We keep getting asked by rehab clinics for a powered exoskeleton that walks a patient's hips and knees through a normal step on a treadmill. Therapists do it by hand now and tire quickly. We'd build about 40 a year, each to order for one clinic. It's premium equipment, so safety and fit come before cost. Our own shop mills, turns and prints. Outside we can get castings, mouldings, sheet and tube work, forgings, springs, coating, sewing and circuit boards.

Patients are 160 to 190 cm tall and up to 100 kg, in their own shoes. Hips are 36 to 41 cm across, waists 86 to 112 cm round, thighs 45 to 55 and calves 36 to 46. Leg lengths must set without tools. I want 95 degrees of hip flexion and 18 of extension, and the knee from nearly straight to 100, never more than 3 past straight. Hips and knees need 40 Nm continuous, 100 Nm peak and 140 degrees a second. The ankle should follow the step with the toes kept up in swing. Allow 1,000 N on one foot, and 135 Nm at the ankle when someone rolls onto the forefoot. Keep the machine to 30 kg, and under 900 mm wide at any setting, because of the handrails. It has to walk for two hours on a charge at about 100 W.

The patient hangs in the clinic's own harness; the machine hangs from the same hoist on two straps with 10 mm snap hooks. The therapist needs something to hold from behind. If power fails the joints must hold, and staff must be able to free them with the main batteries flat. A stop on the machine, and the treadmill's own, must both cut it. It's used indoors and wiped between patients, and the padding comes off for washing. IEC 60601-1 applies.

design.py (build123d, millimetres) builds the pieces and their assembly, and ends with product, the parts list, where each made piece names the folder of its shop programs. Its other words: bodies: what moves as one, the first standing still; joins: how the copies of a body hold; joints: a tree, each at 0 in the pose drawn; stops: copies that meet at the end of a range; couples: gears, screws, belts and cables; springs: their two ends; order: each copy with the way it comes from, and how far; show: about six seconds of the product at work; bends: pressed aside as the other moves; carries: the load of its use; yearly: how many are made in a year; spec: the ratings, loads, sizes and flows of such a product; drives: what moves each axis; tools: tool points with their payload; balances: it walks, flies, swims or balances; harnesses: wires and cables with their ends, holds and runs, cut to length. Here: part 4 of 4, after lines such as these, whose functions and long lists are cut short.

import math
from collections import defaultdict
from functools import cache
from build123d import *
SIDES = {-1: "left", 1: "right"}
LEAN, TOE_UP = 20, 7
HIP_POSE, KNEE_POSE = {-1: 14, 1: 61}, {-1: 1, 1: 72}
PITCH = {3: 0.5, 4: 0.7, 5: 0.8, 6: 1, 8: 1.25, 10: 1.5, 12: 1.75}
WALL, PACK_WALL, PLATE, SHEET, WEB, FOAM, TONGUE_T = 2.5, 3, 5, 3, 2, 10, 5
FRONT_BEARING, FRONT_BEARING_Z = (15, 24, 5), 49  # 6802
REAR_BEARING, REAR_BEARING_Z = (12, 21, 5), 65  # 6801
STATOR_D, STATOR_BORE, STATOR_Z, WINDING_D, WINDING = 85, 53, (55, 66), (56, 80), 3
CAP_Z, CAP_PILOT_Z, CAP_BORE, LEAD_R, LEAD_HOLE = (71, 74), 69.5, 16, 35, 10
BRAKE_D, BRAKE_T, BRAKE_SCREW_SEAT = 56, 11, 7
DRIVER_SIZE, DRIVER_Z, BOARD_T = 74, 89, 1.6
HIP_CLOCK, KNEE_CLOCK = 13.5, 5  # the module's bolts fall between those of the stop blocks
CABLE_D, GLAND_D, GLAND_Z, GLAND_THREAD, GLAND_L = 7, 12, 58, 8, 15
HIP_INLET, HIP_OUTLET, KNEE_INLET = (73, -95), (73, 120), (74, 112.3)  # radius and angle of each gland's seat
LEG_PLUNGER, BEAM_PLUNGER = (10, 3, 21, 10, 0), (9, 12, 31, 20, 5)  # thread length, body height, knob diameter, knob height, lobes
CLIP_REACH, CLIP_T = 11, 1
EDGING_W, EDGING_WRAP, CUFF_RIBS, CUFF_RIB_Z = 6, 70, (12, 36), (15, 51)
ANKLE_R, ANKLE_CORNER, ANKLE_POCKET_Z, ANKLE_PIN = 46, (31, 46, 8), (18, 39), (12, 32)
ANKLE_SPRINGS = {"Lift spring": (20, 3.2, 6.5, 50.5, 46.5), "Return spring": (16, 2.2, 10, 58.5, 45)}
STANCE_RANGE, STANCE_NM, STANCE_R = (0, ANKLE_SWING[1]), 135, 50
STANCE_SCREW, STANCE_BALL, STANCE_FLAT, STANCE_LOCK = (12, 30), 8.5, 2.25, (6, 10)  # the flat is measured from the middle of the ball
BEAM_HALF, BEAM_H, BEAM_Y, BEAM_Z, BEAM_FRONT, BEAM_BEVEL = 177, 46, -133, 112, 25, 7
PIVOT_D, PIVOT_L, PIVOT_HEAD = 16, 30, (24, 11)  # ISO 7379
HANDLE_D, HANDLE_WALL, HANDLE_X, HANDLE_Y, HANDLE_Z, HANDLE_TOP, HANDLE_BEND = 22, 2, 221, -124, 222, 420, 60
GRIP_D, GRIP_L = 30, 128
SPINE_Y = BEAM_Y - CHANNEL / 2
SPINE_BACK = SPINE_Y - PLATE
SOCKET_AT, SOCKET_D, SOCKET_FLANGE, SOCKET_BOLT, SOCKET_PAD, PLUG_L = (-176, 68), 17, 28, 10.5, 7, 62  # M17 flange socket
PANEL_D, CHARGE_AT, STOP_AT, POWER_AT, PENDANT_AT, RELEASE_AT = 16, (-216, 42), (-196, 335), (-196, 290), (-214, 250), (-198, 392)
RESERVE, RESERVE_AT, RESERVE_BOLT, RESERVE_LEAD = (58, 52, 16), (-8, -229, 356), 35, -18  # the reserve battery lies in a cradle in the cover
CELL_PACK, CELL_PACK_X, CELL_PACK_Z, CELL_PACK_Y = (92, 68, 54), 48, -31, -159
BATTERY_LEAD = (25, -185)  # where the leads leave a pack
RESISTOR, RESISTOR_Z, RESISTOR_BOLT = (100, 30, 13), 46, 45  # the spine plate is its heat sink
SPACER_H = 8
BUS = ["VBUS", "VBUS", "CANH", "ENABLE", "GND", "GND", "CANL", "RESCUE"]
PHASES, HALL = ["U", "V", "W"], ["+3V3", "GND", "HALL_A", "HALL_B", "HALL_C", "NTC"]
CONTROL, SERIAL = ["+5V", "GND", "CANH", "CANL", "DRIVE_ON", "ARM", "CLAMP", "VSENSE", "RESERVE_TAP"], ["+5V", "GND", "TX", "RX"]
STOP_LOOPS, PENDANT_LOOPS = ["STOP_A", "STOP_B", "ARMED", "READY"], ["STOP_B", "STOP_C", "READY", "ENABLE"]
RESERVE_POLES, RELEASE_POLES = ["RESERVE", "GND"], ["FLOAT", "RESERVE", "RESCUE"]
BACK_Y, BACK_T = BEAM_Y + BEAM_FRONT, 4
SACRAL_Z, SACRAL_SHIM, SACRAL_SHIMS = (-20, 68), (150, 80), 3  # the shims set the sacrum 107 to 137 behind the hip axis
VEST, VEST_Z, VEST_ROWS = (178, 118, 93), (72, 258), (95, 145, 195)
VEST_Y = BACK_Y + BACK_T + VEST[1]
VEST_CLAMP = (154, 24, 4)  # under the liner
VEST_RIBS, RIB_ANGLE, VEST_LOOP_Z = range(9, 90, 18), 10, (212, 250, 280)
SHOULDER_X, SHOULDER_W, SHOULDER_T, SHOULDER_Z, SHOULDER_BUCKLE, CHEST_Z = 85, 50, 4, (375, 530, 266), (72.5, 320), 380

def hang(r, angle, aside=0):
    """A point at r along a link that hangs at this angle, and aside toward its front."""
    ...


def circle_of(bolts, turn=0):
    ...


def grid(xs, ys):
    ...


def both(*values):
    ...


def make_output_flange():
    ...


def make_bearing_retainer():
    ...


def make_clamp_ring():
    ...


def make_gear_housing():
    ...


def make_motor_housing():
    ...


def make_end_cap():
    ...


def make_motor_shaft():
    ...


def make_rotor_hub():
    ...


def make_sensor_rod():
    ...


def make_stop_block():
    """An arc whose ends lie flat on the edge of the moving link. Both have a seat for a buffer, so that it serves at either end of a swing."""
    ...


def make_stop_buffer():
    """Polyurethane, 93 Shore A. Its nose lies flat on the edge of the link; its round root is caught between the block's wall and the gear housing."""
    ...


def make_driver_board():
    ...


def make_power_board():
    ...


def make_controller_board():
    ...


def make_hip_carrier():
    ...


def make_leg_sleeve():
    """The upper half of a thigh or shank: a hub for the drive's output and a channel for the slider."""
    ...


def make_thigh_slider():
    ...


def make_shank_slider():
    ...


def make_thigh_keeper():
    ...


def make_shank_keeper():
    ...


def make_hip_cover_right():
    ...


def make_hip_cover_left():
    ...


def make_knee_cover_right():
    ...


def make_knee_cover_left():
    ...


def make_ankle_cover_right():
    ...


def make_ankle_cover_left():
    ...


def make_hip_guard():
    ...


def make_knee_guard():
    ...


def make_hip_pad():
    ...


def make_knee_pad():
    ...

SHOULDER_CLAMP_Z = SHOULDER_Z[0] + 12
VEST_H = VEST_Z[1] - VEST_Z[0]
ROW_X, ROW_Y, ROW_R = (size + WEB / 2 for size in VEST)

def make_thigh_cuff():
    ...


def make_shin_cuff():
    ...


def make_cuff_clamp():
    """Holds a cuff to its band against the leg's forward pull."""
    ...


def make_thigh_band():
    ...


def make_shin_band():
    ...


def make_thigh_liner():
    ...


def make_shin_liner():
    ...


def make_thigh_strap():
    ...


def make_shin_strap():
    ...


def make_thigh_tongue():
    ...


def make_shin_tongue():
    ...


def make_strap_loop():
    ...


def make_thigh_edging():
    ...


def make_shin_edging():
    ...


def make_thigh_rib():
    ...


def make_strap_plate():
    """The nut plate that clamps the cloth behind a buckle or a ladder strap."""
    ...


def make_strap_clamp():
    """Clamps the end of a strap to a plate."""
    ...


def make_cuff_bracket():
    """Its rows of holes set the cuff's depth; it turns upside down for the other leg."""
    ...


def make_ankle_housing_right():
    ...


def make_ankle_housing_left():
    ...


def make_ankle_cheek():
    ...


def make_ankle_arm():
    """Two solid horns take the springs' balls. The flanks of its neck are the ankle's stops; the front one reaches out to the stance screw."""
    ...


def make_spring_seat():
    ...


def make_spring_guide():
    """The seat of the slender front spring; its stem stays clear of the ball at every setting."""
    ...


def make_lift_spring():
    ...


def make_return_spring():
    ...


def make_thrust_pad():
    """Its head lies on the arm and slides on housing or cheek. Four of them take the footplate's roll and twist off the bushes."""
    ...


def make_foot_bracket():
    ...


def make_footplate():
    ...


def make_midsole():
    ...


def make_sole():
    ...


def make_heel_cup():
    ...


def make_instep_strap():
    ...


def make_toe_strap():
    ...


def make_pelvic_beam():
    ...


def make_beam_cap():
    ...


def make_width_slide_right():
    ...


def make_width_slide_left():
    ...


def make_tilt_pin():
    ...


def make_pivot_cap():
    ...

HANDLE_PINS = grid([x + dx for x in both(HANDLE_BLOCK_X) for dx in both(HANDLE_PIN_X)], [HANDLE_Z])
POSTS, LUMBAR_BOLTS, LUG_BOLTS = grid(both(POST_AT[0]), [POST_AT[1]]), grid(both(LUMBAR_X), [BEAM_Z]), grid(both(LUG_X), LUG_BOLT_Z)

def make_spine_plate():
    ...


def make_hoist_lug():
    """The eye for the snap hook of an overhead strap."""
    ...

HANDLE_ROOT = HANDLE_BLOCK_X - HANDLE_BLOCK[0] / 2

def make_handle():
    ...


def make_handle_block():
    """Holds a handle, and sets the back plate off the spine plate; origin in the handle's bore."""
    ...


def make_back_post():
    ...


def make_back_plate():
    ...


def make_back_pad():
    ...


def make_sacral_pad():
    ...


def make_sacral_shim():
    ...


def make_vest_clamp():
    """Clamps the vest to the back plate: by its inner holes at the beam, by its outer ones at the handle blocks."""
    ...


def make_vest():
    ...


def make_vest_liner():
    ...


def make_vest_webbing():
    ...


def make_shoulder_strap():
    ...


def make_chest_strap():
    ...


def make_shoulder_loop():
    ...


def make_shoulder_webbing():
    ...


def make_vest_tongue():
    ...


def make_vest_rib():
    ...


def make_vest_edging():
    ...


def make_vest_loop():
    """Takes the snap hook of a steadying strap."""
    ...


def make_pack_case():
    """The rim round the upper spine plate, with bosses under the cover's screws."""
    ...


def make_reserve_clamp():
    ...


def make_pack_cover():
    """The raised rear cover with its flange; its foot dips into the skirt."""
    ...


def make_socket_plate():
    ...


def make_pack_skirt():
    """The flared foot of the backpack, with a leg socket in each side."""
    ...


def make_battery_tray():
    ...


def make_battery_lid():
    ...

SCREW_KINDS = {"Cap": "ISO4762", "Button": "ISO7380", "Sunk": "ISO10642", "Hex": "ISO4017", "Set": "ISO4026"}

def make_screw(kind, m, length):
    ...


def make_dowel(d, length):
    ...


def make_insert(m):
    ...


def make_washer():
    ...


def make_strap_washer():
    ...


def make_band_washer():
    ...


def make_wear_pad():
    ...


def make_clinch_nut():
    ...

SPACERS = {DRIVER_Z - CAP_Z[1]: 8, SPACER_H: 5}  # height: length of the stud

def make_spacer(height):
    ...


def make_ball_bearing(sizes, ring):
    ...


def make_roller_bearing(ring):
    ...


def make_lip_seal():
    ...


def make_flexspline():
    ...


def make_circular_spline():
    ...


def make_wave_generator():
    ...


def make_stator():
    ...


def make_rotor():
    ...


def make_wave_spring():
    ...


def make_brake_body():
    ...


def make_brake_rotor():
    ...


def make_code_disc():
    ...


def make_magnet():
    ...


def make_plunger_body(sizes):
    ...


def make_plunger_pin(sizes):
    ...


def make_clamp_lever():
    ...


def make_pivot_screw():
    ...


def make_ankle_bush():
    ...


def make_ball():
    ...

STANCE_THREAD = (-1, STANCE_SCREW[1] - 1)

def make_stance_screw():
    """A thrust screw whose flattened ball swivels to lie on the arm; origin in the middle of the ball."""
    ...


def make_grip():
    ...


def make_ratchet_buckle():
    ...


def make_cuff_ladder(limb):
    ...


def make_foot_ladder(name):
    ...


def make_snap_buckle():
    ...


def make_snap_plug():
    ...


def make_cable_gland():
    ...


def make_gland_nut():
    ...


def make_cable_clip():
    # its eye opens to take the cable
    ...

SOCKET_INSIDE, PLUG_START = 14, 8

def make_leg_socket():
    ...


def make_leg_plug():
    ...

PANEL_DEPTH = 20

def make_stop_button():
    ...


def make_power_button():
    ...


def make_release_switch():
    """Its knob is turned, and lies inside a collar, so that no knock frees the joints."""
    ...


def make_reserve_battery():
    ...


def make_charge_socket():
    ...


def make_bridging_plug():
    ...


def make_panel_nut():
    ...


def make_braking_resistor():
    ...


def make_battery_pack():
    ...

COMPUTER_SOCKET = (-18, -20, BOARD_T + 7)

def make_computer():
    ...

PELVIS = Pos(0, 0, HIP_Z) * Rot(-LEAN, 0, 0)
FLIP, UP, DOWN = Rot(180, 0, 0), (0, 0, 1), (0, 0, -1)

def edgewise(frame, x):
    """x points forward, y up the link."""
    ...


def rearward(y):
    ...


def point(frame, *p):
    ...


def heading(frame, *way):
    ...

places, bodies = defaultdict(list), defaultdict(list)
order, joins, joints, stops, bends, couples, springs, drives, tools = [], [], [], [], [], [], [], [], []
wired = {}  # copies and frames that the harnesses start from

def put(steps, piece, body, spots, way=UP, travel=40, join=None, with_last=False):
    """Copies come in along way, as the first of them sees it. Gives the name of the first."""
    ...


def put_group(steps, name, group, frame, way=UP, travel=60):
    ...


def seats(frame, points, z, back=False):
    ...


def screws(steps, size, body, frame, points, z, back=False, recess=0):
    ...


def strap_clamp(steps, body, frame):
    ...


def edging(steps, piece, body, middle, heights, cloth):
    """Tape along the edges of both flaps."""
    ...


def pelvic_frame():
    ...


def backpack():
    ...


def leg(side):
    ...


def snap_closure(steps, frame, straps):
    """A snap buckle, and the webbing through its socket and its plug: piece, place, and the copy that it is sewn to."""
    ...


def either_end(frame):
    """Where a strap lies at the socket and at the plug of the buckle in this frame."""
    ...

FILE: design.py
def handles_and_vest():
    front, plate_face = (0, 1, 0), rearward(BACK_Y + BACK_T)
    for side in SIDES:
        root = PELVIS * Plane((side * HANDLE_ROOT, HANDLE_Y, HANDLE_Z), (side, 0, 0), (0, -side, 0)).location
        handle = put(order, "Handle", "pelvis", root, (1, 0, 0), 50)
        put(order, "Grip", "pelvis", PELVIS * Pos(side * HANDLE_X, HANDLE_Y, HANDLE_TOP), travel=GRIP_L, join=(handle, "press"))
    middle, belt = PELVIS * Pos(0, VEST_Y, sum(VEST_Z) / 2), []
    on_chest = lambda x, z, depth=0: PELVIS * Pos(x, VEST_Y + VEST[1] - depth, z) * Rot(-90, 0, 0)
    plate = put(belt, "Back plate", "pelvis", plate_face)
    braces = [put(belt, "Shoulder strap", "pelvis", edgewise(PELVIS, x), (0, 1, 0), 80) for x in both(SHOULDER_X)]
    for x in both(SHOULDER_X):
        strap_clamp(belt, "pelvis", plate_face * Pos(x, SHOULDER_CLAMP_Z, BACK_T + SHOULDER_T))
    put_group(order, "back plate", belt, PELVIS, front, 30)
    screws(order, ("Button", 5, 16), "pelvis", plate_face, POSTS, 0, back=True)
    belt = []
    vest = put(belt, "Vest", "pelvis", middle)
    edging(belt, "Vest edging", "pelvis", middle, [(EDGING_W - VEST_H) / 2], vest)
    for side in SIDES:
        put(belt, "Vest loop", "pelvis", PELVIS * Pos(side * VEST[0], VEST_Y) * Rot(90, 90 - 90 * side, 0), (1, 0, 0), join=(vest, "sew"))
        for angle in VEST_RIBS:
            ribs = [PELVIS * Pos(side * (ROW_X - ROW_R), VEST_Y + ROW_Y - ROW_R, (a + b) / 2) * Rot(0, 0, -side * angle) for a, b in zip(VEST_ROWS, VEST_ROWS[1:])]
            put(belt, "Vest rib", "pelvis", ribs, front, 10, join=(vest, "sew"))
    for z in VEST_ROWS:
        snap_closure(belt, on_chest(0, z), [("Vest webbing", spot * Pos(0, -VEST[1]), vest) for spot in either_end(on_chest(0, z))])
    put_group(order, "vest", belt, PELVIS, front, 30)
    for z, bolts, length in ((BEAM_Z, LUMBAR_BOLTS, 20), (HANDLE_Z, HANDLE_PINS, 45)):
        put(order, "Vest clamp", "pelvis", seats(plate_face, [(0, z)], -WEB, back=True))
        screws(order, ("Sunk", 5, length), "pelvis", plate_face, bolts, -WEB - VEST_CLAMP[2], back=True)
    liner = put(order, "Vest liner", "pelvis", middle, DOWN, 200, join=(vest, "glue"))  # liner, shims and pads hold by hook-and-loop tape
    put(order, "Vest tongue", "pelvis", middle, (0, -1, 0), 30, join=(liner, "glue"))  # by its left end only
    put(order, "Back pad", "pelvis", plate_face * Pos(0, 0, -FOAM), DOWN, join=(plate, "glue"))
    under = "Spine plate-1"
    for k in range(1, SACRAL_SHIMS + 1):
        under = put(order, "Sacral shim", "pelvis", rearward(SPINE_Y + k * FOAM) * Pos(0, sum(SACRAL_Z) / 2), DOWN, join=(under, "glue"))
    put(order, "Sacral pad", "pelvis", rearward(SPINE_Y + (SACRAL_SHIMS + 1) * FOAM), DOWN, join=(under, "glue"))
    for x, brace in zip(both(SHOULDER_BUCKLE[0]), braces):
        frame = on_chest(x, SHOULDER_BUCKLE[1]) * Rot(0, 0, 90)
        snap_closure(order, frame, zip(("Shoulder loop", "Shoulder webbing"), either_end(frame), (brace, vest)))
    frame = on_chest(0, CHEST_Z, SHOULDER_T + WEB)
    snap_closure(order, frame, zip(["Chest strap"] * 2, either_end(frame), braces))


pelvic_frame()
backpack()
for side in SIDES:
    leg(side)
handles_and_vest()

# ---- Gait: hip flexion, knee flexion and toes up, in six phases; the right leg is three phases ahead.
# The stance knee stays within 10 degrees of straight, where 1000 N asks less of it than its rated torque; in swing the springs hold the toes up.
GAIT = [(HIP_POSE[-1], KNEE_POSE[-1], TOE_UP), (2, 10, 14), (30, 65, TOE_UP), (HIP_POSE[1], KNEE_POSE[1], TOE_UP), (46, 8, -8), (31, 8, -3)]


def gait_move(phase):
    move = {}
    for side, word in SIDES.items():
        hip, knee, ankle = GAIT[(phase + 3 * (side > 0)) % len(GAIT)]
        move |= {f"{word} hip": hip - HIP_POSE[side], f"{word} knee": knee - KNEE_POSE[side], f"{word} ankle": ankle - TOE_UP}
    return {"move": move, "seconds": 0.5, "steady": True}


# ---- Wiring
# BAT   51 V, 5.7 Ah, 20 A: two packs in series, each with its own protection; they meet on the power board, before its 25 A fuse. Charger: 58.8 V 2 A, fuse 3 A.
# VBUS  51 V, 5 A a motor: from the drive switch of the power board and a slow 12.5 A fuse for each leg, on two pairs of cores by the feed and hip cables to the hip driver,
#       and on by the thigh cable to the knee driver. Above 60.8 V a comparator switches the braking resistor across it.
# +5V   1 A: from the power board, behind the power button and a 1 A fuse, to the controller board (with the lean sensor) and the computer.
# +12V  is made from VBUS on the power board, for ENABLE and the resistor's switch; each driver board makes its own +12V (0.7 A, with the brake), +5V and +3V3.
# RESCUE 12.8 V, 0.5 A a brake: from the reserve battery through the release switch and a 1.5 A fuse for each leg, on the eighth core of the leg cables.
#       The power board keeps that battery full from +14V, and the controller tests it at each start.
# Each motor has its phase leads on J3, its Hall sensors and thermistor on J4, and its brake on J5 of its own driver, behind a 0.75 A fuse. J2 stays empty at the knees.
# Each brake's coil lies between two switches: the processor works the upper one and pulses it to 60 per cent once the brake is open; ENABLE works the lower one.
# Motor and output encoders are chips under the driver board, over the code disc and the output magnet; they report by CAN.
# Each driver slows its joint ahead of the buffers. If either encoder finds the joint too fast to stop in the travel that is left, the driver cuts the current and drops its brake.
# The controller checks the same limit from their reports, and takes ARM and with it ENABLE away if it is passed or a driver falls silent.
# The stop button opens two loops: the gate of the drive switch, and ENABLE, without which each driver shuts its bridge down and drops its brake.
# Both loops also run through the pendant socket, for a hand-held stop or the treadmill's; a bridging plug closes it otherwise.
# For a rescue, with the patient in the hoist, the release switch opens all four brakes for up to 15 minutes. It needs neither packs, bus nor processor,
# works with the stop button pressed, sounds a buzzer and holds ENABLE low, so that no motor can run.

harnesses = []
BUS_WIRES = ["AWG18 PTFE red", "AWG18 PTFE orange", "AWG26 PTFE yellow", "AWG26 PTFE white", "AWG18 PTFE black", "AWG18 PTFE blue", "AWG26 PTFE green", "AWG26 PTFE brown"]
STRIP_DEPTH, GLAND_GRIP, MOTOR_AMPS, BRAKE_AMPS = GLAND_THREAD + 1, 10, 5, 0.5
COLOURS = ["red", "black", "yellow", "green", "blue", "white", "orange", "grey", "brown"]


def bus_amps(motors):
    core = motors * MOTOR_AMPS / 2
    return [core, core, 0.05, 0.01, core, core, 0.05, motors * BRAKE_AMPS]


def board_end(copy, ref, **more):
    return {"board": copy, "ref": ref, **more}


def loose_end(copy, by, frame, at, out, pins):
    """Leads or solder cups; pins: where each stands from at."""
    return {"on": copy, "by": by, "at": point(frame, *at), "out": heading(frame, *out), "pins": {str(k): point(frame * Pos(*at), *p) for k, p in enumerate(pins, 1)}}


def lead_set(name, after, a, b, way, nets, kinds, amps, cover=None, **holds):
    """Wires from pin to pin between two ends."""
    wires = [[net, f"a.{k}", f"b.{k}", kind, load] for k, (net, kind, load) in enumerate(zip(nets, kinds, amps), 1)]
    harnesses.append({"name": name, "after": after, "ends": {"a": a, "b": b}, "holds": holds, "runs": [{"via": ["a", *way, "b"], **({"cover": cover} if cover else {})}], "wires": wires})


def coloured(size):
    return [f"{size} {colour}" for colour in COLOURS]


def trunk(*points):
    return [point(PELVIS, *p) for p in points]


def pack_wiring():
    power, controller, (computer, deck) = wired["Power board"][0], wired["Controller board"][0], wired["Computer"]
    x, y, top = *BATTERY_LEAD, CELL_PACK_Z + CELL_PACK[2] / 2
    for k, (side, ref, nets) in enumerate(((-1, "J1", ["GND", "MID"]), (1, "J8", ["MID", "BAT"])), 1):
        pigtail = loose_end(f"Battery pack-{k}", "lead", PELVIS, (side * x, y, top), UP, grid(both(2.4), [0]))
        lead_set(f"{SIDES[side]} battery leads", "Battery pack-1", pigtail, board_end(power, ref, keyed="either socket takes either pack"), [195, *trunk((side * 18, -194, 50), (side * 10, -220, 105))],
                 nets, ["AWG12 silicone black", "AWG12 silicone red"], [4 * MOTOR_AMPS] * 2, "twisted")
    for (side, word), ref in zip(SIDES.items(), ("J2", "J3")):
        copy, frame = wired[f"{word} socket"]
        cups = loose_end(copy, "solder", frame, (0, 0, -SOCKET_INSIDE), DOWN, circle_of((3.5, len(BUS), 0)))
        lead_set(f"{word} feed", "@skirt", cups, board_end(power, ref, keyed="either socket serves either leg"), [135, *trunk((side * 46, -187, 80), (side * 33, -203, 118))],
                 [f"{net}>{net}_{word.upper()}" if net in ("VBUS", "RESCUE") else net for net in BUS], BUS_WIRES, bus_amps(2), "twisted")
    copy, frame = wired["Braking resistor"]
    tails = loose_end(copy, "lead", frame, (10 - RESISTOR[0] / 2, 9, 8), (-1, 0, 0), grid([0], both(1.2)))
    lead_set("Braking resistor leads", copy, tails, board_end(power, "J10"), [70, *trunk((-56, -160, 70)), "tape", 110, *trunk((-52, -178, 152), (-46, -196, 175))],
             ["DUMP_FUSED", "DUMP"], coloured("AWG20 silicone"), [4, 4], "twisted",
             tape={"by": "tape", "on": "Spine plate-1", "at": point(PELVIS, -58, SPINE_BACK - 2.5, BEAM_Z), "along": heading(PELVIS, *UP)})
    for piece, ref, after, nets, size, amps, way in (("Charge socket", "J6", "@skirt", ["CHARGE", "GND"], "AWG22", 2, [170, *trunk((56, -214, 62), (48, -192, 160))]),
                                                    ("Stop button", "J4", "Pack case-1", STOP_LOOPS, "AWG26", 0.01, [160, *trunk((18, -210, 325), (8, -218, 280), (10, -200, 248))]),
                                                    ("Pendant socket", "J9", "Pack case-1", PENDANT_LOOPS, "AWG26", 0.01, [140, *trunk((18, -222, 240), (6, -222, 212), (22, -204, 208), (30, -194, 235))]),
                                                    ("Power button", "J5", "Pack case-1", ["FUSED", "SWITCHED"], "AWG26", 0.2, [160, *trunk((26, -212, 286), (30, -234, 258), (42, -222, 222))]),
                                                    ("Release switch", "J12", "Pack case-1", RELEASE_POLES, "AWG22", 4 * BRAKE_AMPS, [235, *trunk((8, -197, 380), (-4, -196, 325), (-10, -218, 275), (-10, -204, 228))])):
        copy, frame = wired[piece]
        tags = loose_end(copy, "solder", frame, (0, 0, -PANEL_DEPTH), DOWN, circle_of((3.5, len(nets), 0)))
        lead_set(f"{piece} leads", after, tags, board_end(power, ref, **({"keyed": "the two stops are in series, in either order"} if len(nets) == 4 else {})), way, nets, coloured(f"{size} silicone"), [amps] * len(nets), "twisted")
    copy, frame = wired["Reserve battery"]
    pigtail = loose_end(copy, "lead", frame, (RESERVE_LEAD, RESERVE[1] / 2, RESERVE[2] - 5), (0, 1, 0), grid(both(1), [0]))
    lead_set("Reserve battery leads", "Pack case-1", pigtail, board_end(power, "J11"), [130, *trunk((-30, -222, 290), (-36, -222, 245))], RESERVE_POLES, coloured("AWG22 silicone"), [4 * BRAKE_AMPS] * 2, "twisted")
    lead_set("Control link", controller, board_end(power, "J7"), board_end(controller, "J1"), [50], CONTROL, coloured("AWG26 silicone"), [1, 1] + [0.05] * 7)
    socket = {"on": computer, "by": "JST XH 4", "at": point(deck, *COMPUTER_SOCKET), "out": heading(deck, *UP), "row": heading(deck, 1, 0, 0)}
    lead_set("Computer link", computer, board_end(controller, "J2"), socket, [45], SERIAL, coloured("AWG24 silicone"), [0.6, 0.6, 0.01, 0.01])


def motor_wiring(name):
    case, board, stator, brake = (wired[name][key] for key in ("case", "board", "stator", "brake"))
    top = STATOR_Z[1] + WINDING
    lead_set(f"{name} phases", board, loose_end(stator, "lead", case, (LEAD_R, 0, top), UP, circle_of((1.5, 3, 60))), board_end(board, "J3"),
             [45, point(case, 43, 0, 79), point(case, 54, 0, 86)], PHASES, [f"AWG20 silicone {colour}" for colour in COLOURS[2:]], [MOTOR_AMPS] * 3)
    lead_set(f"{name} Hall leads", board, loose_end(stator, "lead", case, (-LEAD_R, 0, top), UP, circle_of((1.2, 6, 0))), board_end(board, "J4"),
             [38, point(case, -40, 0, 79), point(case, -48, 0, 86)], HALL, coloured("AWG28 PTFE"), [0.02] * 6)
    rim = case * Rot(0, 0, 195)
    lead_set(f"{name} brake leads", board, loose_end(brake, "lead", rim, (BRAKE_D / 2, 0, CAP_Z[1] + 8), (1, 0, 0), grid([0], both(0.7))), board_end(board, "J5"),
             [40, point(case, -48, -14, 87)], ["COIL", "BRAKE"], coloured("AWG26 silicone"), [BRAKE_AMPS] * 2)


def bus_cable(name, side, motors, starts, holds, way, tails):
    """A cable whose jacket is clamped in glands. Behind each its cores go on, round the motor, to a plug of the driver;
    their spare length lets the cover be lifted clear for plugging."""
    ends, runs, wires = dict(starts), [way], []
    for key, drive, angle, ref, length in tails:
        copy, frame = wired[f"{drive} {key}"]
        seat, clock = wired[drive]["seat"], HIP_CLOCK if drive.endswith("hip") else KNEE_CLOCK
        goal = clock + 180 * (ref == "J2")
        holds[key] = {"by": copy, "at": point(frame, 0, 0, GLAND_GRIP), "along": heading(frame, *UP)}
        ends[f"{key} strip"] = {"on": copy, "by": "strip", "at": point(frame, 0, 0, -STRIP_DEPTH), "along": heading(frame, *DOWN)}
        ends[ref] = board_end(wired[drive]["board"], ref, keyed="both sockets carry the same bus", fitted_in_place=True)
        sense = math.copysign(1, goal - angle)
        spare_loop = ((angle + 18 * sense, 58), ((angle + goal) / 2, 58), (goal, 58), (goal + 32 * sense, 60), (goal + 45 * sense, 73), (goal + 32 * sense, 86), (goal + 12 * sense, 90))
        round_motor = [point(seat, *hang(57, side * a), z) for a, z in spare_loop]
        runs += [[key, GLAND_GRIP + STRIP_DEPTH, f"{key} strip"], {"via": [f"{key} strip", length, *round_motor, ref], "cover": "braid"}]
        wires += [[net, f"{key} strip.{k}", f"{ref}.{k}", kind, load] for k, (net, kind, load) in enumerate(zip(BUS, BUS_WIRES, bus_amps(motors)), 1)]
    first, last = (key for key in ends if not key.startswith("J"))
    cores = [[net, str(k), str(k), kind.split()[-1] + " 0.14 mm2" * (load < 1), load] for k, (net, kind, load) in enumerate(zip(BUS, BUS_WIRES, bus_amps(motors)), 1)]
    harnesses.append({"name": name, "after": wired[f"{SIDES[side]} plug"][0], "ends": ends, "holds": holds, "runs": runs, "wires": wires,
                      "cables": [{"kind": "8x0.75 twisted pair robot cable", "d": CABLE_D, "from": first, "to": last, "cores": cores}]})  # cores that carry less than 1 A are 0.14, the others 0.75


def leg_wiring(side):
    word = SIDES[side]
    hip, knee = f"{word} hip", f"{word} knee"
    motor_wiring(hip)
    motor_wiring(knee)
    (plug, mouth), (clip, eye) = wired[f"{word} plug"], wired[f"{word} clip"]
    start = {"on": wired[f"{word} socket"][0], "drawn": plug, "by": "M17 8", "at": point(mouth, 0, 0, PLUG_L), "out": heading(mouth, *UP)}
    loop = trunk((side * 218, -179, 55), (side * 250, -195, -5), (side * 267, -178, -66), (side * 280, -135, -35))
    bus_cable(f"{word} hip cable", side, 2, {"plug": start}, {}, ["plug", 330, *loop, "inlet"], [("inlet", hip, HIP_INLET[1], "J1", 225)])
    hold = {"by": clip, "at": point(eye, CLIP_REACH, 0, CABLE_D / 2 + CLIP_T), "along": heading(eye, 0, 1, 0)}
    upper = [point(wired[hip]["seat"], *hang(r, side * angle), z) for r, angle, z in ((135, 105 + HIP_POSE[side] / 2, 58), (175, 60 + HIP_POSE[side], 56), (150, 22 + HIP_POSE[side], 45))]
    lower = [point(wired[knee]["seat"], *hang(150, side * 125), 55)]
    bus_cable(f"{word} thigh cable", side, 1, {}, {"clip": hold}, ["outlet", 410, *upper, "clip", 290, *lower, "inlet"], [("outlet", hip, HIP_OUTLET[1], "J2", 190), ("inlet", knee, KNEE_INLET[1], "J1", 225)])


pack_wiring()
for side in SIDES:
    leg_wiring(side)

# ---- Materials and bought parts

BLACK_METAL, BLACK_SHELL, BLACK_CLOTH = "#1c1c1e anodised aluminium", "#202122 paint", "#1d1d1f fabric"
MADE = [
    ("aluminium 7075-T6", BLACK_METAL, ["Width slide left", "Width slide right", "Hip carrier", "Leg sleeve", "Thigh slider", "Shank slider", "Ankle housing left", "Ankle housing right", "Ankle cheek",
                                        "Foot bracket", "Footplate", "Spine plate", "Cuff bracket"]),
    ("aluminium 7075-T6", "aluminium", ["Output flange", "Ankle arm", "Rotor hub"]),
    ("aluminium 6061-T6", BLACK_METAL, ["Pelvic beam", "Beam cap", "Handle block", "Back post", "Thigh keeper", "Shank keeper", "Cuff clamp", "Back plate", "Pivot cap",
                                        "Strap clamp", "Vest clamp", "Socket plate", "Reserve clamp"]),
    ("aluminium 6061-T6", "aluminium", ["Gear housing", "Motor housing", "End cap", "Bearing retainer"]),
    ("aluminium 6061-T6", "black paint", ["Handle"]),
    ("aluminium 5052-H32", "#303030 paint", ["Thigh band", "Shin band"]),
    ("alloy steel 42CrMo4", "blackened steel", ["Stop block", "Tilt pin"]),
    ("stainless steel 303", "stainless steel", ["Motor shaft"]),  # non-magnetic, as the output magnet lies in its bore
    ("acetal (POM)", "white plastic", ["Thrust pad"]),
    ("stainless steel 304", "stainless steel", ["Clamp ring", "Hoist lug", "Strap plate"]),
    ("spring steel", "blackened steel", list(ANKLE_SPRINGS)),
    ("brass C360", "brass", ["Sensor rod", "Spring seat", "Spring guide"]),
    ("PA12", BLACK_SHELL, ["Pack case", "Pack cover", "Pack skirt", "Battery tray", "Battery lid", "Hip cover left", "Hip cover right", "Knee cover left", "Knee cover right",
                           "Ankle cover left", "Ankle cover right", "Hip guard", "Knee guard", "Heel cup"]),
    ("fabric", BLACK_CLOTH, ["Thigh cuff", "Shin cuff", "Thigh strap", "Shin strap", "Instep strap", "Toe strap", "Vest", "Vest webbing", "Shoulder strap", "Chest strap",
                             "Shoulder loop", "Shoulder webbing", "Vest rib", "Vest loop", "Vest edging", "Thigh edging", "Shin edging", "Thigh rib", "Strap loop"]),
    ("foam", "#242426 foam", ["Thigh liner", "Shin liner", "Vest liner", "Hip pad", "Knee pad", "Back pad", "Sacral pad", "Sacral shim", "Thigh tongue", "Shin tongue", "Vest tongue"]),
    ("foam", "#77736a foam", ["Midsole"]),  # firm EVA
    ("rubber", "#77736a rubber", ["Sole"]),
    ("rubber PU", "#b9772e rubber", ["Stop buffer"]),
    ("FR4", "green", ["Driver board", "Power board", "Controller board"]),
]


def thread(male, d, pitch, z0, z1):
    return {"male": male, "d": d, "pitch": pitch, "from": [0, 0, z0], "to": [0, 0, z1]}


def bought(name, material, finish, grams, *threads):
    return {"bought": name, "material": material, "finish": finish, "grams": grams, **({"threads": list(threads)} if threads else {})}


GEAR_SET = "strain wave reducer, flat component set CSD-25-100 with large bore, 47 Nm rated, 110 Nm peak"
MOTOR = "frameless brushless motor 85 x 17, 48 V 220 W, 0.7 Nm rated, 2 Nm peak, with Hall sensors and thermistor"
BRAKE = "power-off brake 56 x 11, 1 Nm, 12 V 6 W"
ROLLER_BEARING = "crossed roller bearing RA6008, 60 x 76 x 8"
SNAP_BUCKLE = "side release buckle 25 mm, adjustable at both ends"
SMALL_PLUNGER, LARGE_PLUNGER = "sprung index plunger M10, pin 6, low knob", "sprung index plunger M10, pin 6, star knob 31"
BOUGHT = {
    "Flexspline": bought(GEAR_SET, "steel", "steel", 35),
    "Circular spline": bought(GEAR_SET, "steel", "steel", 120),
    "Wave generator": bought(GEAR_SET, "steel", "steel", 85),
    "Stator": bought(MOTOR, "steel", "copper", 340),
    "Rotor": bought(MOTOR, "steel", "steel", 50),
    "Brake body": bought(BRAKE, "steel", "zinc steel", 140),
    "Brake rotor": bought(BRAKE, "steel", "steel", 20),
    "Roller bearing outer": bought(ROLLER_BEARING, "bearing steel 100Cr6", "steel", 45),
    "Roller bearing inner": bought(ROLLER_BEARING, "bearing steel 100Cr6", "steel", 45),
    "Front bearing inner": {"bought": "BEARING 6802"},
    "Front bearing outer": {"bought": "BEARING 6802"},
    "Rear bearing inner": {"bought": "BEARING 6801"},
    "Rear bearing outer": {"bought": "BEARING 6801"},
    "Lip seal": bought("shaft seal 65 x 72 x 4", "rubber NBR", "black rubber", 5),
    "Wave spring": bought("bearing preload wave spring for a bore of 21, 1.8 free, 30 N at 1.0", "spring steel", "steel", 0.5),
    "Code disc": bought("magnetic nonius code disc 30 x 10.5 for iC-MU, with aluminium hub", "aluminium", "blackened steel", 6),
    "Output magnet": bought("encoder magnet 5 x 2.5, SmCo5, diametrically magnetised", "samarium-cobalt", "chrome", 0.4),
    "Flange dowel": {"bought": "ISO2338 5x12"},
    "Ankle pin": {"bought": "ISO2338 12x32"},
    "Ball": {"bought": "BALL 18"},
    "Strap washer": {"bought": "ISO7089 M4"},
    "Band washer": {"bought": "ISO7089 M6"},

    "Stance screw": bought("ball-ended thrust screw M12 x 30, hardened flat 7.2, swivels 9 degrees, 18 kN", "steel", "blackened steel", 20, thread(True, STANCE_SCREW[0], PITCH[STANCE_SCREW[0]], *STANCE_THREAD[::-1])),
    "Stance lock screw": bought("set screw M6 x 10 with brass tip", "steel", "blackened steel", 1.5, thread(True, STANCE_LOCK[0], PITCH[STANCE_LOCK[0]], 0, -STANCE_LOCK[1])),
    "Wear pad": bought("PTFE-faced slide plate with steel back (DU) 36 x 25 x 1, friction 0.1", "steel", "dark grey plastic", 6),
    "Clinch nut": {"bought": "CLINCH M6"},
    "Washer": bought("hardened clamping washer DIN 6340 M8", "steel", "blackened steel", 11),
    "Insert M3": {"bought": "INSERT M3x5"},
    "Insert M4": {"bought": "INSERT M4x6"},
    **{name: bought(f"hexagon spacer M3 x {height}, male-female", "brass", "brass", height / 5, thread(True, 3, 0.5, 0, -SPACERS[height]), thread(False, 3, 0.5, height, height - 6))
       for name, height in zip(("Long spacer", "Short spacer"), SPACERS)},
    "Ankle bush": bought("flanged PTFE-faced bush with steel back (DU) 12 x 14 x 7, 140 MPa moving, 250 at rest", "steel", "dark grey plastic", 3),
    "Pivot screw": bought("shoulder screw ISO 7379 16 x 30, M12", "steel", "blackened steel", 98, thread(True, 12, 1.75, -PIVOT_L, -PIVOT_L - 18)),
    "Leg plunger body": bought(SMALL_PLUNGER, "steel", "blackened steel", 6, thread(True, 10, 1.5, 0, -LEG_PLUNGER[0])),
    "Leg plunger pin": bought(SMALL_PLUNGER, "steel", "black plastic", 9),
    "Beam plunger body": bought(LARGE_PLUNGER, "steel", "blackened steel", 16, thread(True, 10, 1.5, 0, -BEAM_PLUNGER[0])),
    "Beam plunger pin": bought(LARGE_PLUNGER, "steel", "black plastic", 20),
    "Clamp lever": bought("adjustable clamp lever M6 x 12 with brass tip", "zinc", "black paint", 35, thread(True, 6, 1, 12, 0)),
    "Grip": bought("hand grip for tube 22, 128 long", "rubber", "#2a2c2a rubber", 48),
    "Cuff buckle": bought("ratchet buckle for 22 mm ladder strap", "aluminium", "aluminium", 28),
    "Foot buckle": bought("ratchet buckle for 22 mm ladder strap, black", "aluminium", "black plastic", 24),
    **{f"{name} ladder strap": bought(f"toothed ladder strap 22 x 3, {length} long", "TPU", "black plastic", round(0.07 * length))
       for name, length in (("Thigh", 360), ("Shin", 320), ("Instep", 180), ("Toe", 150))},
    "Snap buckle": bought(SNAP_BUCKLE, "acetal (POM)", "black plastic", 8),
    "Snap plug": bought(SNAP_BUCKLE, "acetal (POM)", "black plastic", 6),
    "Cable gland": bought("cable gland M12 x 1.5, clamping 4 to 7", "PA6", "black plastic", 3, thread(True, GLAND_D, 1.5, 0, -GLAND_THREAD)),
    "Gland nut": bought("lock nut M12 x 1.5", "brass", "chrome", 2, thread(False, GLAND_D, 1.5, 0, 3)),
    "Cable clip": bought("P-clip for cable 7, M4", "PA6", "black plastic", 1),
    "Leg socket": bought("M17 flange socket, 8 poles, 9 A 63 V", "brass", "chrome", 32, thread(True, SOCKET_D, 1, PLUG_START, PLUG_START + 10)),
    "Leg plug": bought("M17 cable plug, 8 poles, 9 A 63 V", "brass", "chrome", 55, thread(False, SOCKET_D, 1, 0, 10)),
    "Stop button": bought("emergency stop button 16 mm, latching, two break contacts, 1 A", "PC", "red plastic", 18, thread(True, PANEL_D, 1, 0, -11)),
    "Power button": bought("latching push button switch 16 mm, 60 V 1 A", "stainless steel", "stainless steel", 14, thread(True, PANEL_D, 1, 0, -11)),
    "Release switch": bought("rotary selector switch 16 mm with guard collar, two latching positions, one changeover contact, 30 V 5 A", "PC", "yellow plastic", 16, thread(True, PANEL_D, 1, 0, -11)),
    "Reserve battery": bought("lithium iron phosphate battery pack 4S1P, 12.8 V 0.6 Ah, 3 A, with protection circuit, balancer and thermistor", "PVC", "blue plastic", 85),
    "Charge socket": bought("GX16 panel socket, 2 poles, 5 A 125 V", "zinc", "chrome", 10, thread(True, PANEL_D, 1, 0, -11)),
    "Pendant socket": bought("GX16 panel socket, 4 poles, 5 A 125 V", "zinc", "chrome", 11, thread(True, PANEL_D, 1, 0, -11), thread(True, 15, 1, 3, 7)),
    "Bridging plug": bought("GX16 bridging plug, 4 poles, 1 to 2 and 3 to 4", "zinc", "chrome", 14, thread(False, 15, 1, 3, 7)),
    "Braking resistor": bought("aluminium-cased braking resistor 15 ohm, 100 x 30 x 13, with leads; 60 W, 300 W for 5 s", "aluminium", "aluminium", 75),
    "Panel nut": bought("panel nut M16 x 1", "brass", "chrome", 3, thread(False, PANEL_D, 1, 0, 3)),
    "Battery pack": bought("lithium-ion battery pack 7S2P, 25.55 V 5.7 Ah, 20 A, with 60 V protection circuit and thermistor", "PVC", "blue plastic", 720),
    "Computer": bought("single-board computer 85 x 56 with radio, 5 V 3 W", "FR4", "green plastic", 60),
}

if __name__ == "__main__":
    assembly = Compound(children=[
        *[at * make_pelvic_beam() for at in places["Pelvic beam"]],  # Pelvic beam
        *[at * make_width_slide_left() for at in places["Width slide left"]],  # Width slide left
        *[at * make_beam_cap() for at in places["Beam cap"]],  # Beam cap
        *[at * make_plunger_body(BEAM_PLUNGER) for at in places["Beam plunger body"]],  # Beam plunger body
        *[at * make_plunger_pin(BEAM_PLUNGER) for at in places["Beam plunger pin"]],  # Beam plunger pin
        *[at * make_width_slide_right() for at in places["Width slide right"]],  # Width slide right
        *[at * make_spine_plate() for at in places["Spine plate"]],  # Spine plate
        *[at * make_handle_block() for at in places["Handle block"]],  # Handle block
        *[at * make_back_post() for at in places["Back post"]],  # Back post
        *[at * make_hoist_lug() for at in places["Hoist lug"]],  # Hoist lug
        *[at * make_spacer(SPACER_H) for at in places["Short spacer"]],  # Short spacer
        *[at * make_power_board() for at in places["Power board"]],  # Power board
        *[at * make_controller_board() for at in places["Controller board"]],  # Controller board
        *[at * make_computer() for at in places["Computer"]],  # Computer
        *[at * make_pack_skirt() for at in places["Pack skirt"]],  # Pack skirt
        *[at * make_insert(4) for at in places["Insert M4"]],  # Insert M4
        *[at * make_insert(3) for at in places["Insert M3"]],  # Insert M3
        *[at * make_leg_socket() for at in places["Leg socket"]],  # Leg socket
        *[at * make_charge_socket() for at in places["Charge socket"]],  # Charge socket
        *[at * make_panel_nut() for at in places["Panel nut"]],  # Panel nut
        *[at * make_battery_tray() for at in places["Battery tray"]],  # Battery tray
        *[at * make_battery_pack() for at in places["Battery pack"]],  # Battery pack
        *[at * make_battery_lid() for at in places["Battery lid"]],  # Battery lid
        *[at * make_pack_case() for at in places["Pack case"]],  # Pack case
        *[at * make_pack_cover() for at in places["Pack cover"]],  # Pack cover
        *[at * make_stop_button() for at in places["Stop button"]],  # Stop button
        *[at * make_power_button() for at in places["Power button"]],  # Power button
        *[at * make_hip_carrier() for at in places["Hip carrier"]],  # Hip carrier
        *[at * make_pivot_screw() for at in places["Pivot screw"]],  # Pivot screw
        *[at * make_tilt_pin() for at in places["Tilt pin"]],  # Tilt pin
        *[at * make_washer() for at in places["Washer"]],  # Washer
        *[at * make_pivot_cap() for at in places["Pivot cap"]],  # Pivot cap
        *[at * make_gear_housing() for at in places["Gear housing"]],  # Gear housing
        *[at * make_roller_bearing("outer") for at in places["Roller bearing outer"]],  # Roller bearing outer
        *[at * make_roller_bearing("inner") for at in places["Roller bearing inner"]],  # Roller bearing inner
        *[at * make_bearing_retainer() for at in places["Bearing retainer"]],  # Bearing retainer
        *[at * make_lip_seal() for at in places["Lip seal"]],  # Lip seal
        *[at * make_output_flange() for at in places["Output flange"]],  # Output flange
        *[at * make_dowel(5, 12) for at in places["Flange dowel"]],  # Flange dowel
        *[at * make_clamp_ring() for at in places["Clamp ring"]],  # Clamp ring
        *[at * make_flexspline() for at in places["Flexspline"]],  # Flexspline
        *[at * make_circular_spline() for at in places["Circular spline"]],  # Circular spline
        *[at * make_sensor_rod() for at in places["Sensor rod"]],  # Sensor rod
        *[at * make_magnet() for at in places["Output magnet"]],  # Output magnet
        *[at * make_motor_housing() for at in places["Motor housing"]],  # Motor housing
        *[at * make_motor_shaft() for at in places["Motor shaft"]],  # Motor shaft
        *[at * make_ball_bearing(FRONT_BEARING, "inner") for at in places["Front bearing inner"]],  # Front bearing inner
        *[at * make_ball_bearing(FRONT_BEARING, "outer") for at in places["Front bearing outer"]],  # Front bearing outer
        *[at * make_rotor_hub() for at in places["Rotor hub"]],  # Rotor hub
        *[at * make_rotor() for at in places["Rotor"]],  # Rotor
        *[at * make_stator() for at in places["Stator"]],  # Stator
        *[at * make_ball_bearing(REAR_BEARING, "inner") for at in places["Rear bearing inner"]],  # Rear bearing inner
        *[at * make_ball_bearing(REAR_BEARING, "outer") for at in places["Rear bearing outer"]],  # Rear bearing outer
        *[at * make_wave_spring() for at in places["Wave spring"]],  # Wave spring
        *[at * make_end_cap() for at in places["End cap"]],  # End cap
        *[at * make_spacer(DRIVER_Z - CAP_Z[1]) for at in places["Long spacer"]],  # Long spacer
        *[at * make_wave_generator() for at in places["Wave generator"]],  # Wave generator
        *[at * make_code_disc() for at in places["Code disc"]],  # Code disc
        *[at * make_driver_board() for at in places["Driver board"]],  # Driver board
        *[at * make_stop_block() for at in places["Stop block"]],  # Stop block
        *[at * make_stop_buffer() for at in places["Stop buffer"]],  # Stop buffer
        *[at * make_leg_sleeve() for at in places["Leg sleeve"]],  # Leg sleeve
        *[at * make_thigh_slider() for at in places["Thigh slider"]],  # Thigh slider
        *[at * make_thigh_keeper() for at in places["Thigh keeper"]],  # Thigh keeper
        *[at * make_cable_clip() for at in places["Cable clip"]],  # Cable clip
        *[at * make_clamp_lever() for at in places["Clamp lever"]],  # Clamp lever
        *[at * make_plunger_body(LEG_PLUNGER) for at in places["Leg plunger body"]],  # Leg plunger body
        *[at * make_plunger_pin(LEG_PLUNGER) for at in places["Leg plunger pin"]],  # Leg plunger pin
        *[at * make_brake_body() for at in places["Brake body"]],  # Brake body
        *[at * make_brake_rotor() for at in places["Brake rotor"]],  # Brake rotor
        *[at * make_shank_slider() for at in places["Shank slider"]],  # Shank slider
        *[at * make_shank_keeper() for at in places["Shank keeper"]],  # Shank keeper
        *[at * make_ankle_housing_left() for at in places["Ankle housing left"]],  # Ankle housing left
        *[at * make_ankle_housing_right() for at in places["Ankle housing right"]],  # Ankle housing right
        *[at * make_dowel(*ANKLE_PIN) for at in places["Ankle pin"]],  # Ankle pin
        *[at * make_ankle_arm() for at in places["Ankle arm"]],  # Ankle arm
        *[at * make_ankle_bush() for at in places["Ankle bush"]],  # Ankle bush
        *[at * make_thrust_pad() for at in places["Thrust pad"]],  # Thrust pad
        *[at * make_lift_spring() for at in places["Lift spring"]],  # Lift spring
        *[at * make_spring_seat() for at in places["Spring seat"]],  # Spring seat
        *[at * make_spring_guide() for at in places["Spring guide"]],  # Spring guide
        *[at * make_stance_screw() for at in places["Stance screw"]],  # Stance screw
        *[at * make_screw("Set", *STANCE_LOCK) for at in places["Stance lock screw"]],  # Stance lock screw
        *[at * make_ball() for at in places["Ball"]],  # Ball
        *[at * make_return_spring() for at in places["Return spring"]],  # Return spring
        *[at * make_ankle_cheek() for at in places["Ankle cheek"]],  # Ankle cheek
        *[at * make_ankle_cover_left() for at in places["Ankle cover left"]],  # Ankle cover left
        *[at * make_ankle_cover_right() for at in places["Ankle cover right"]],  # Ankle cover right
        *[at * make_footplate() for at in places["Footplate"]],  # Footplate
        *[at * make_foot_bracket() for at in places["Foot bracket"]],  # Foot bracket
        *[at * make_heel_cup() for at in places["Heel cup"]],  # Heel cup
        *[at * make_instep_strap() for at in places["Instep strap"]],  # Instep strap
        *[at * make_ratchet_buckle() for at in places["Foot buckle"]],  # Foot buckle
        *[at * make_toe_strap() for at in places["Toe strap"]],  # Toe strap
        *[at * make_midsole() for at in places["Midsole"]],  # Midsole
        *[at * make_sole() for at in places["Sole"]],  # Sole
        *[at * make_leg_plug() for at in places["Leg plug"]],  # Leg plug
        *[at * make_hip_cover_left() for at in places["Hip cover left"]],  # Hip cover left
        *[at * make_cable_gland() for at in places["Cable gland"]],  # Cable gland
        *[at * make_gland_nut() for at in places["Gland nut"]],  # Gland nut
        *[at * make_knee_cover_left() for at in places["Knee cover left"]],  # Knee cover left
        *[at * make_hip_guard() for at in places["Hip guard"]],  # Hip guard
        *[at * make_hip_pad() for at in places["Hip pad"]],  # Hip pad
        *[at * make_knee_guard() for at in places["Knee guard"]],  # Knee guard
        *[at * make_knee_pad() for at in places["Knee pad"]],  # Knee pad
        *[at * make_cuff_bracket() for at in places["Cuff bracket"]],  # Cuff bracket
        *[at * make_thigh_band() for at in places["Thigh band"]],  # Thigh band
        *[at * make_thigh_cuff() for at in places["Thigh cuff"]],  # Thigh cuff
        *[at * make_cuff_clamp() for at in places["Cuff clamp"]],  # Cuff clamp
        *[at * make_ratchet_buckle() for at in places["Cuff buckle"]],  # Cuff buckle
        *[at * make_thigh_liner() for at in places["Thigh liner"]],  # Thigh liner
        *[at * make_thigh_strap() for at in places["Thigh strap"]],  # Thigh strap
        *[at * make_shin_band() for at in places["Shin band"]],  # Shin band
        *[at * make_shin_cuff() for at in places["Shin cuff"]],  # Shin cuff
        *[at * make_shin_liner() for at in places["Shin liner"]],  # Shin liner
        *[at * make_shin_strap() for at in places["Shin strap"]],  # Shin strap
        *[at * make_hip_cover_right() for at in places["Hip cover right"]],  # Hip cover right
        *[at * make_knee_cover_right() for at in places["Knee cover right"]],  # Knee cover right
        *[at * make_handle() for at in places["Handle"]],  # Handle
        *[at * make_grip() for at in places["Grip"]],  # Grip
        *[at * make_back_plate() for at in places["Back plate"]],  # Back plate
        *[at * make_vest() for at in places["Vest"]],  # Vest
        *[at * make_vest_webbing() for at in places["Vest webbing"]],  # Vest webbing
        *[at * make_snap_buckle() for at in places["Snap buckle"]],  # Snap buckle
        *[at * make_vest_liner() for at in places["Vest liner"]],  # Vest liner
        *[at * make_back_pad() for at in places["Back pad"]],  # Back pad
        *[at * make_sacral_pad() for at in places["Sacral pad"]],  # Sacral pad
        *[at * make_shoulder_strap() for at in places["Shoulder strap"]],  # Shoulder strap
        *[at * make_chest_strap() for at in places["Chest strap"]],  # Chest strap
        *[at * make_shoulder_loop() for at in places["Shoulder loop"]],  # Shoulder loop
        *[at * make_shoulder_webbing() for at in places["Shoulder webbing"]],  # Shoulder webbing
        *[at * make_snap_plug() for at in places["Snap plug"]],  # Snap plug
        *[at * make_vest_clamp() for at in places["Vest clamp"]],  # Vest clamp
        *[at * make_vest_tongue() for at in places["Vest tongue"]],  # Vest tongue
        *[at * make_vest_rib() for at in places["Vest rib"]],  # Vest rib
        *[at * make_vest_loop() for at in places["Vest loop"]],  # Vest loop
        *[at * make_sacral_shim() for at in places["Sacral shim"]],  # Sacral shim
        *[at * make_thigh_tongue() for at in places["Thigh tongue"]],  # Thigh tongue
        *[at * make_shin_tongue() for at in places["Shin tongue"]],  # Shin tongue
        *[at * make_strap_plate() for at in places["Strap plate"]],  # Strap plate
        *[at * make_strap_clamp() for at in places["Strap clamp"]],  # Strap clamp
        *[at * make_strap_washer() for at in places["Strap washer"]],  # Strap washer
        *[at * make_clinch_nut() for at in places["Clinch nut"]],  # Clinch nut
        *[at * make_wear_pad() for at in places["Wear pad"]],  # Wear pad
        *[at * make_socket_plate() for at in places["Socket plate"]],  # Socket plate
        *[at * make_braking_resistor() for at in places["Braking resistor"]],  # Braking resistor
        *[at * make_bridging_plug() for at in places["Bridging plug"]],  # Bridging plug
        *[at * make_charge_socket() for at in places["Pendant socket"]],  # Pendant socket
        *[at * make_release_switch() for at in places["Release switch"]],  # Release switch
        *[at * make_reserve_battery() for at in places["Reserve battery"]],  # Reserve battery
        *[at * make_reserve_clamp() for at in places["Reserve clamp"]],  # Reserve clamp
        *[at * make_strap_loop() for at in places["Strap loop"]],  # Strap loop
        *[at * make_band_washer() for at in places["Band washer"]],  # Band washer
        *[at * make_thigh_edging() for at in places["Thigh edging"]],  # Thigh edging
        *[at * make_shin_edging() for at in places["Shin edging"]],  # Shin edging
        *[at * make_vest_edging() for at in places["Vest edging"]],  # Vest edging
        *[at * make_thigh_rib() for at in places["Thigh rib"]],  # Thigh rib
        *[at * make_cuff_ladder("Thigh") for at in places["Thigh ladder strap"]],  # Thigh ladder strap
        *[at * make_cuff_ladder("Shin") for at in places["Shin ladder strap"]],  # Shin ladder strap
        *[at * make_foot_ladder("Instep") for at in places["Instep ladder strap"]],  # Instep ladder strap
        *[at * make_foot_ladder("Toe") for at in places["Toe ladder strap"]],  # Toe ladder strap
        *[at * make_screw("Button", 3, 6) for at in places["Button screw M3x6"]],  # Button screw M3x6
        *[at * make_screw("Button", 3, 8) for at in places["Button screw M3x8"]],  # Button screw M3x8
        *[at * make_screw("Button", 4, 10) for at in places["Button screw M4x10"]],  # Button screw M4x10
        *[at * make_screw("Button", 4, 12) for at in places["Button screw M4x12"]],  # Button screw M4x12
        *[at * make_screw("Button", 4, 25) for at in places["Button screw M4x25"]],  # Button screw M4x25
        *[at * make_screw("Button", 4, 6) for at in places["Button screw M4x6"]],  # Button screw M4x6
        *[at * make_screw("Button", 4, 8) for at in places["Button screw M4x8"]],  # Button screw M4x8
        *[at * make_screw("Button", 5, 16) for at in places["Button screw M5x16"]],  # Button screw M5x16
        *[at * make_screw("Button", 5, 20) for at in places["Button screw M5x20"]],  # Button screw M5x20
        *[at * make_screw("Button", 5, 40) for at in places["Button screw M5x40"]],  # Button screw M5x40
        *[at * make_screw("Button", 6, 12) for at in places["Button screw M6x12"]],  # Button screw M6x12
        *[at * make_screw("Button", 6, 16) for at in places["Button screw M6x16"]],  # Button screw M6x16
        *[at * make_screw("Button", 6, 20) for at in places["Button screw M6x20"]],  # Button screw M6x20
        *[at * make_screw("Button", 6, 22) for at in places["Button screw M6x22"]],  # Button screw M6x22
        *[at * make_screw("Button", 8, 25) for at in places["Button screw M8x25"]],  # Button screw M8x25
        *[at * make_screw("Cap", 3, 10) for at in places["Cap screw M3x10"]],  # Cap screw M3x10
        *[at * make_screw("Cap", 3, 12) for at in places["Cap screw M3x12"]],  # Cap screw M3x12
        *[at * make_screw("Cap", 3, 14) for at in places["Cap screw M3x14"]],  # Cap screw M3x14
        *[at * make_screw("Cap", 3, 8) for at in places["Cap screw M3x8"]],  # Cap screw M3x8
        *[at * make_screw("Cap", 4, 10) for at in places["Cap screw M4x10"]],  # Cap screw M4x10
        *[at * make_screw("Cap", 5, 10) for at in places["Cap screw M5x10"]],  # Cap screw M5x10
        *[at * make_screw("Cap", 5, 20) for at in places["Cap screw M5x20"]],  # Cap screw M5x20
        *[at * make_screw("Cap", 5, 30) for at in places["Cap screw M5x30"]],  # Cap screw M5x30
        *[at * make_screw("Cap", 6, 20) for at in places["Cap screw M6x20"]],  # Cap screw M6x20
        *[at * make_screw("Hex", 8, 40) for at in places["Hex screw M8x40"]],  # Hex screw M8x40
        *[at * make_screw("Set", 8, 10) for at in places["Set screw M8x10"]],  # Set screw M8x10
        *[at * make_screw("Set", 8, 12) for at in places["Set screw M8x12"]],  # Set screw M8x12
        *[at * make_screw("Sunk", 3, 10) for at in places["Sunk screw M3x10"]],  # Sunk screw M3x10
        *[at * make_screw("Sunk", 3, 8) for at in places["Sunk screw M3x8"]],  # Sunk screw M3x8
        *[at * make_screw("Sunk", 4, 10) for at in places["Sunk screw M4x10"]],  # Sunk screw M4x10
        *[at * make_screw("Sunk", 4, 8) for at in places["Sunk screw M4x8"]],  # Sunk screw M4x8
        *[at * make_screw("Sunk", 5, 20) for at in places["Sunk screw M5x20"]],  # Sunk screw M5x20
        *[at * make_screw("Sunk", 5, 45) for at in places["Sunk screw M5x45"]],  # Sunk screw M5x45
    ])

product = {
    "name": "Lower limb rehabilitation exoskeleton",
    "yearly": 40,
    "pieces": {
        **{name: {"folder": name.lower().replace(" ", "_"), "material": material, "finish": finish} for material, finish, names in MADE for name in names},
        **BOUGHT,
        **{name: {"bought": f"{SCREW_KINDS[name.split()[0]]} {name.split()[-1]}", **({"finish": "zinc steel"} if name.startswith(("Button", "Hex")) else {})}
           for name in places if " screw M" in name},
    },
    "bodies": bodies,
    "joins": joins,
    "joints": joints,
    "stops": stops,
    "bends": bends,
    "couples": couples,
    "springs": springs,
    "drives": drives,
    "tools": tools,
    "balances": True,  # it walks, but its wearer keeps the balance, with rails or a hoist
    "harnesses": harnesses,
    "order": order,
    "show": [gait_move(phase) for phase in range(1, 2 * len(GAIT) + 1)],
    "carries": [{"on": ["Footplate-1"], "newtons": 1000}],
    "spec": {"grams": 30000, "volts": 51, "watts": 100, "run_hours": 2, "loads": [{"joint": f"{word} ankle", "newton_metres": STANCE_NM} for word in SIDES.values()]},
}
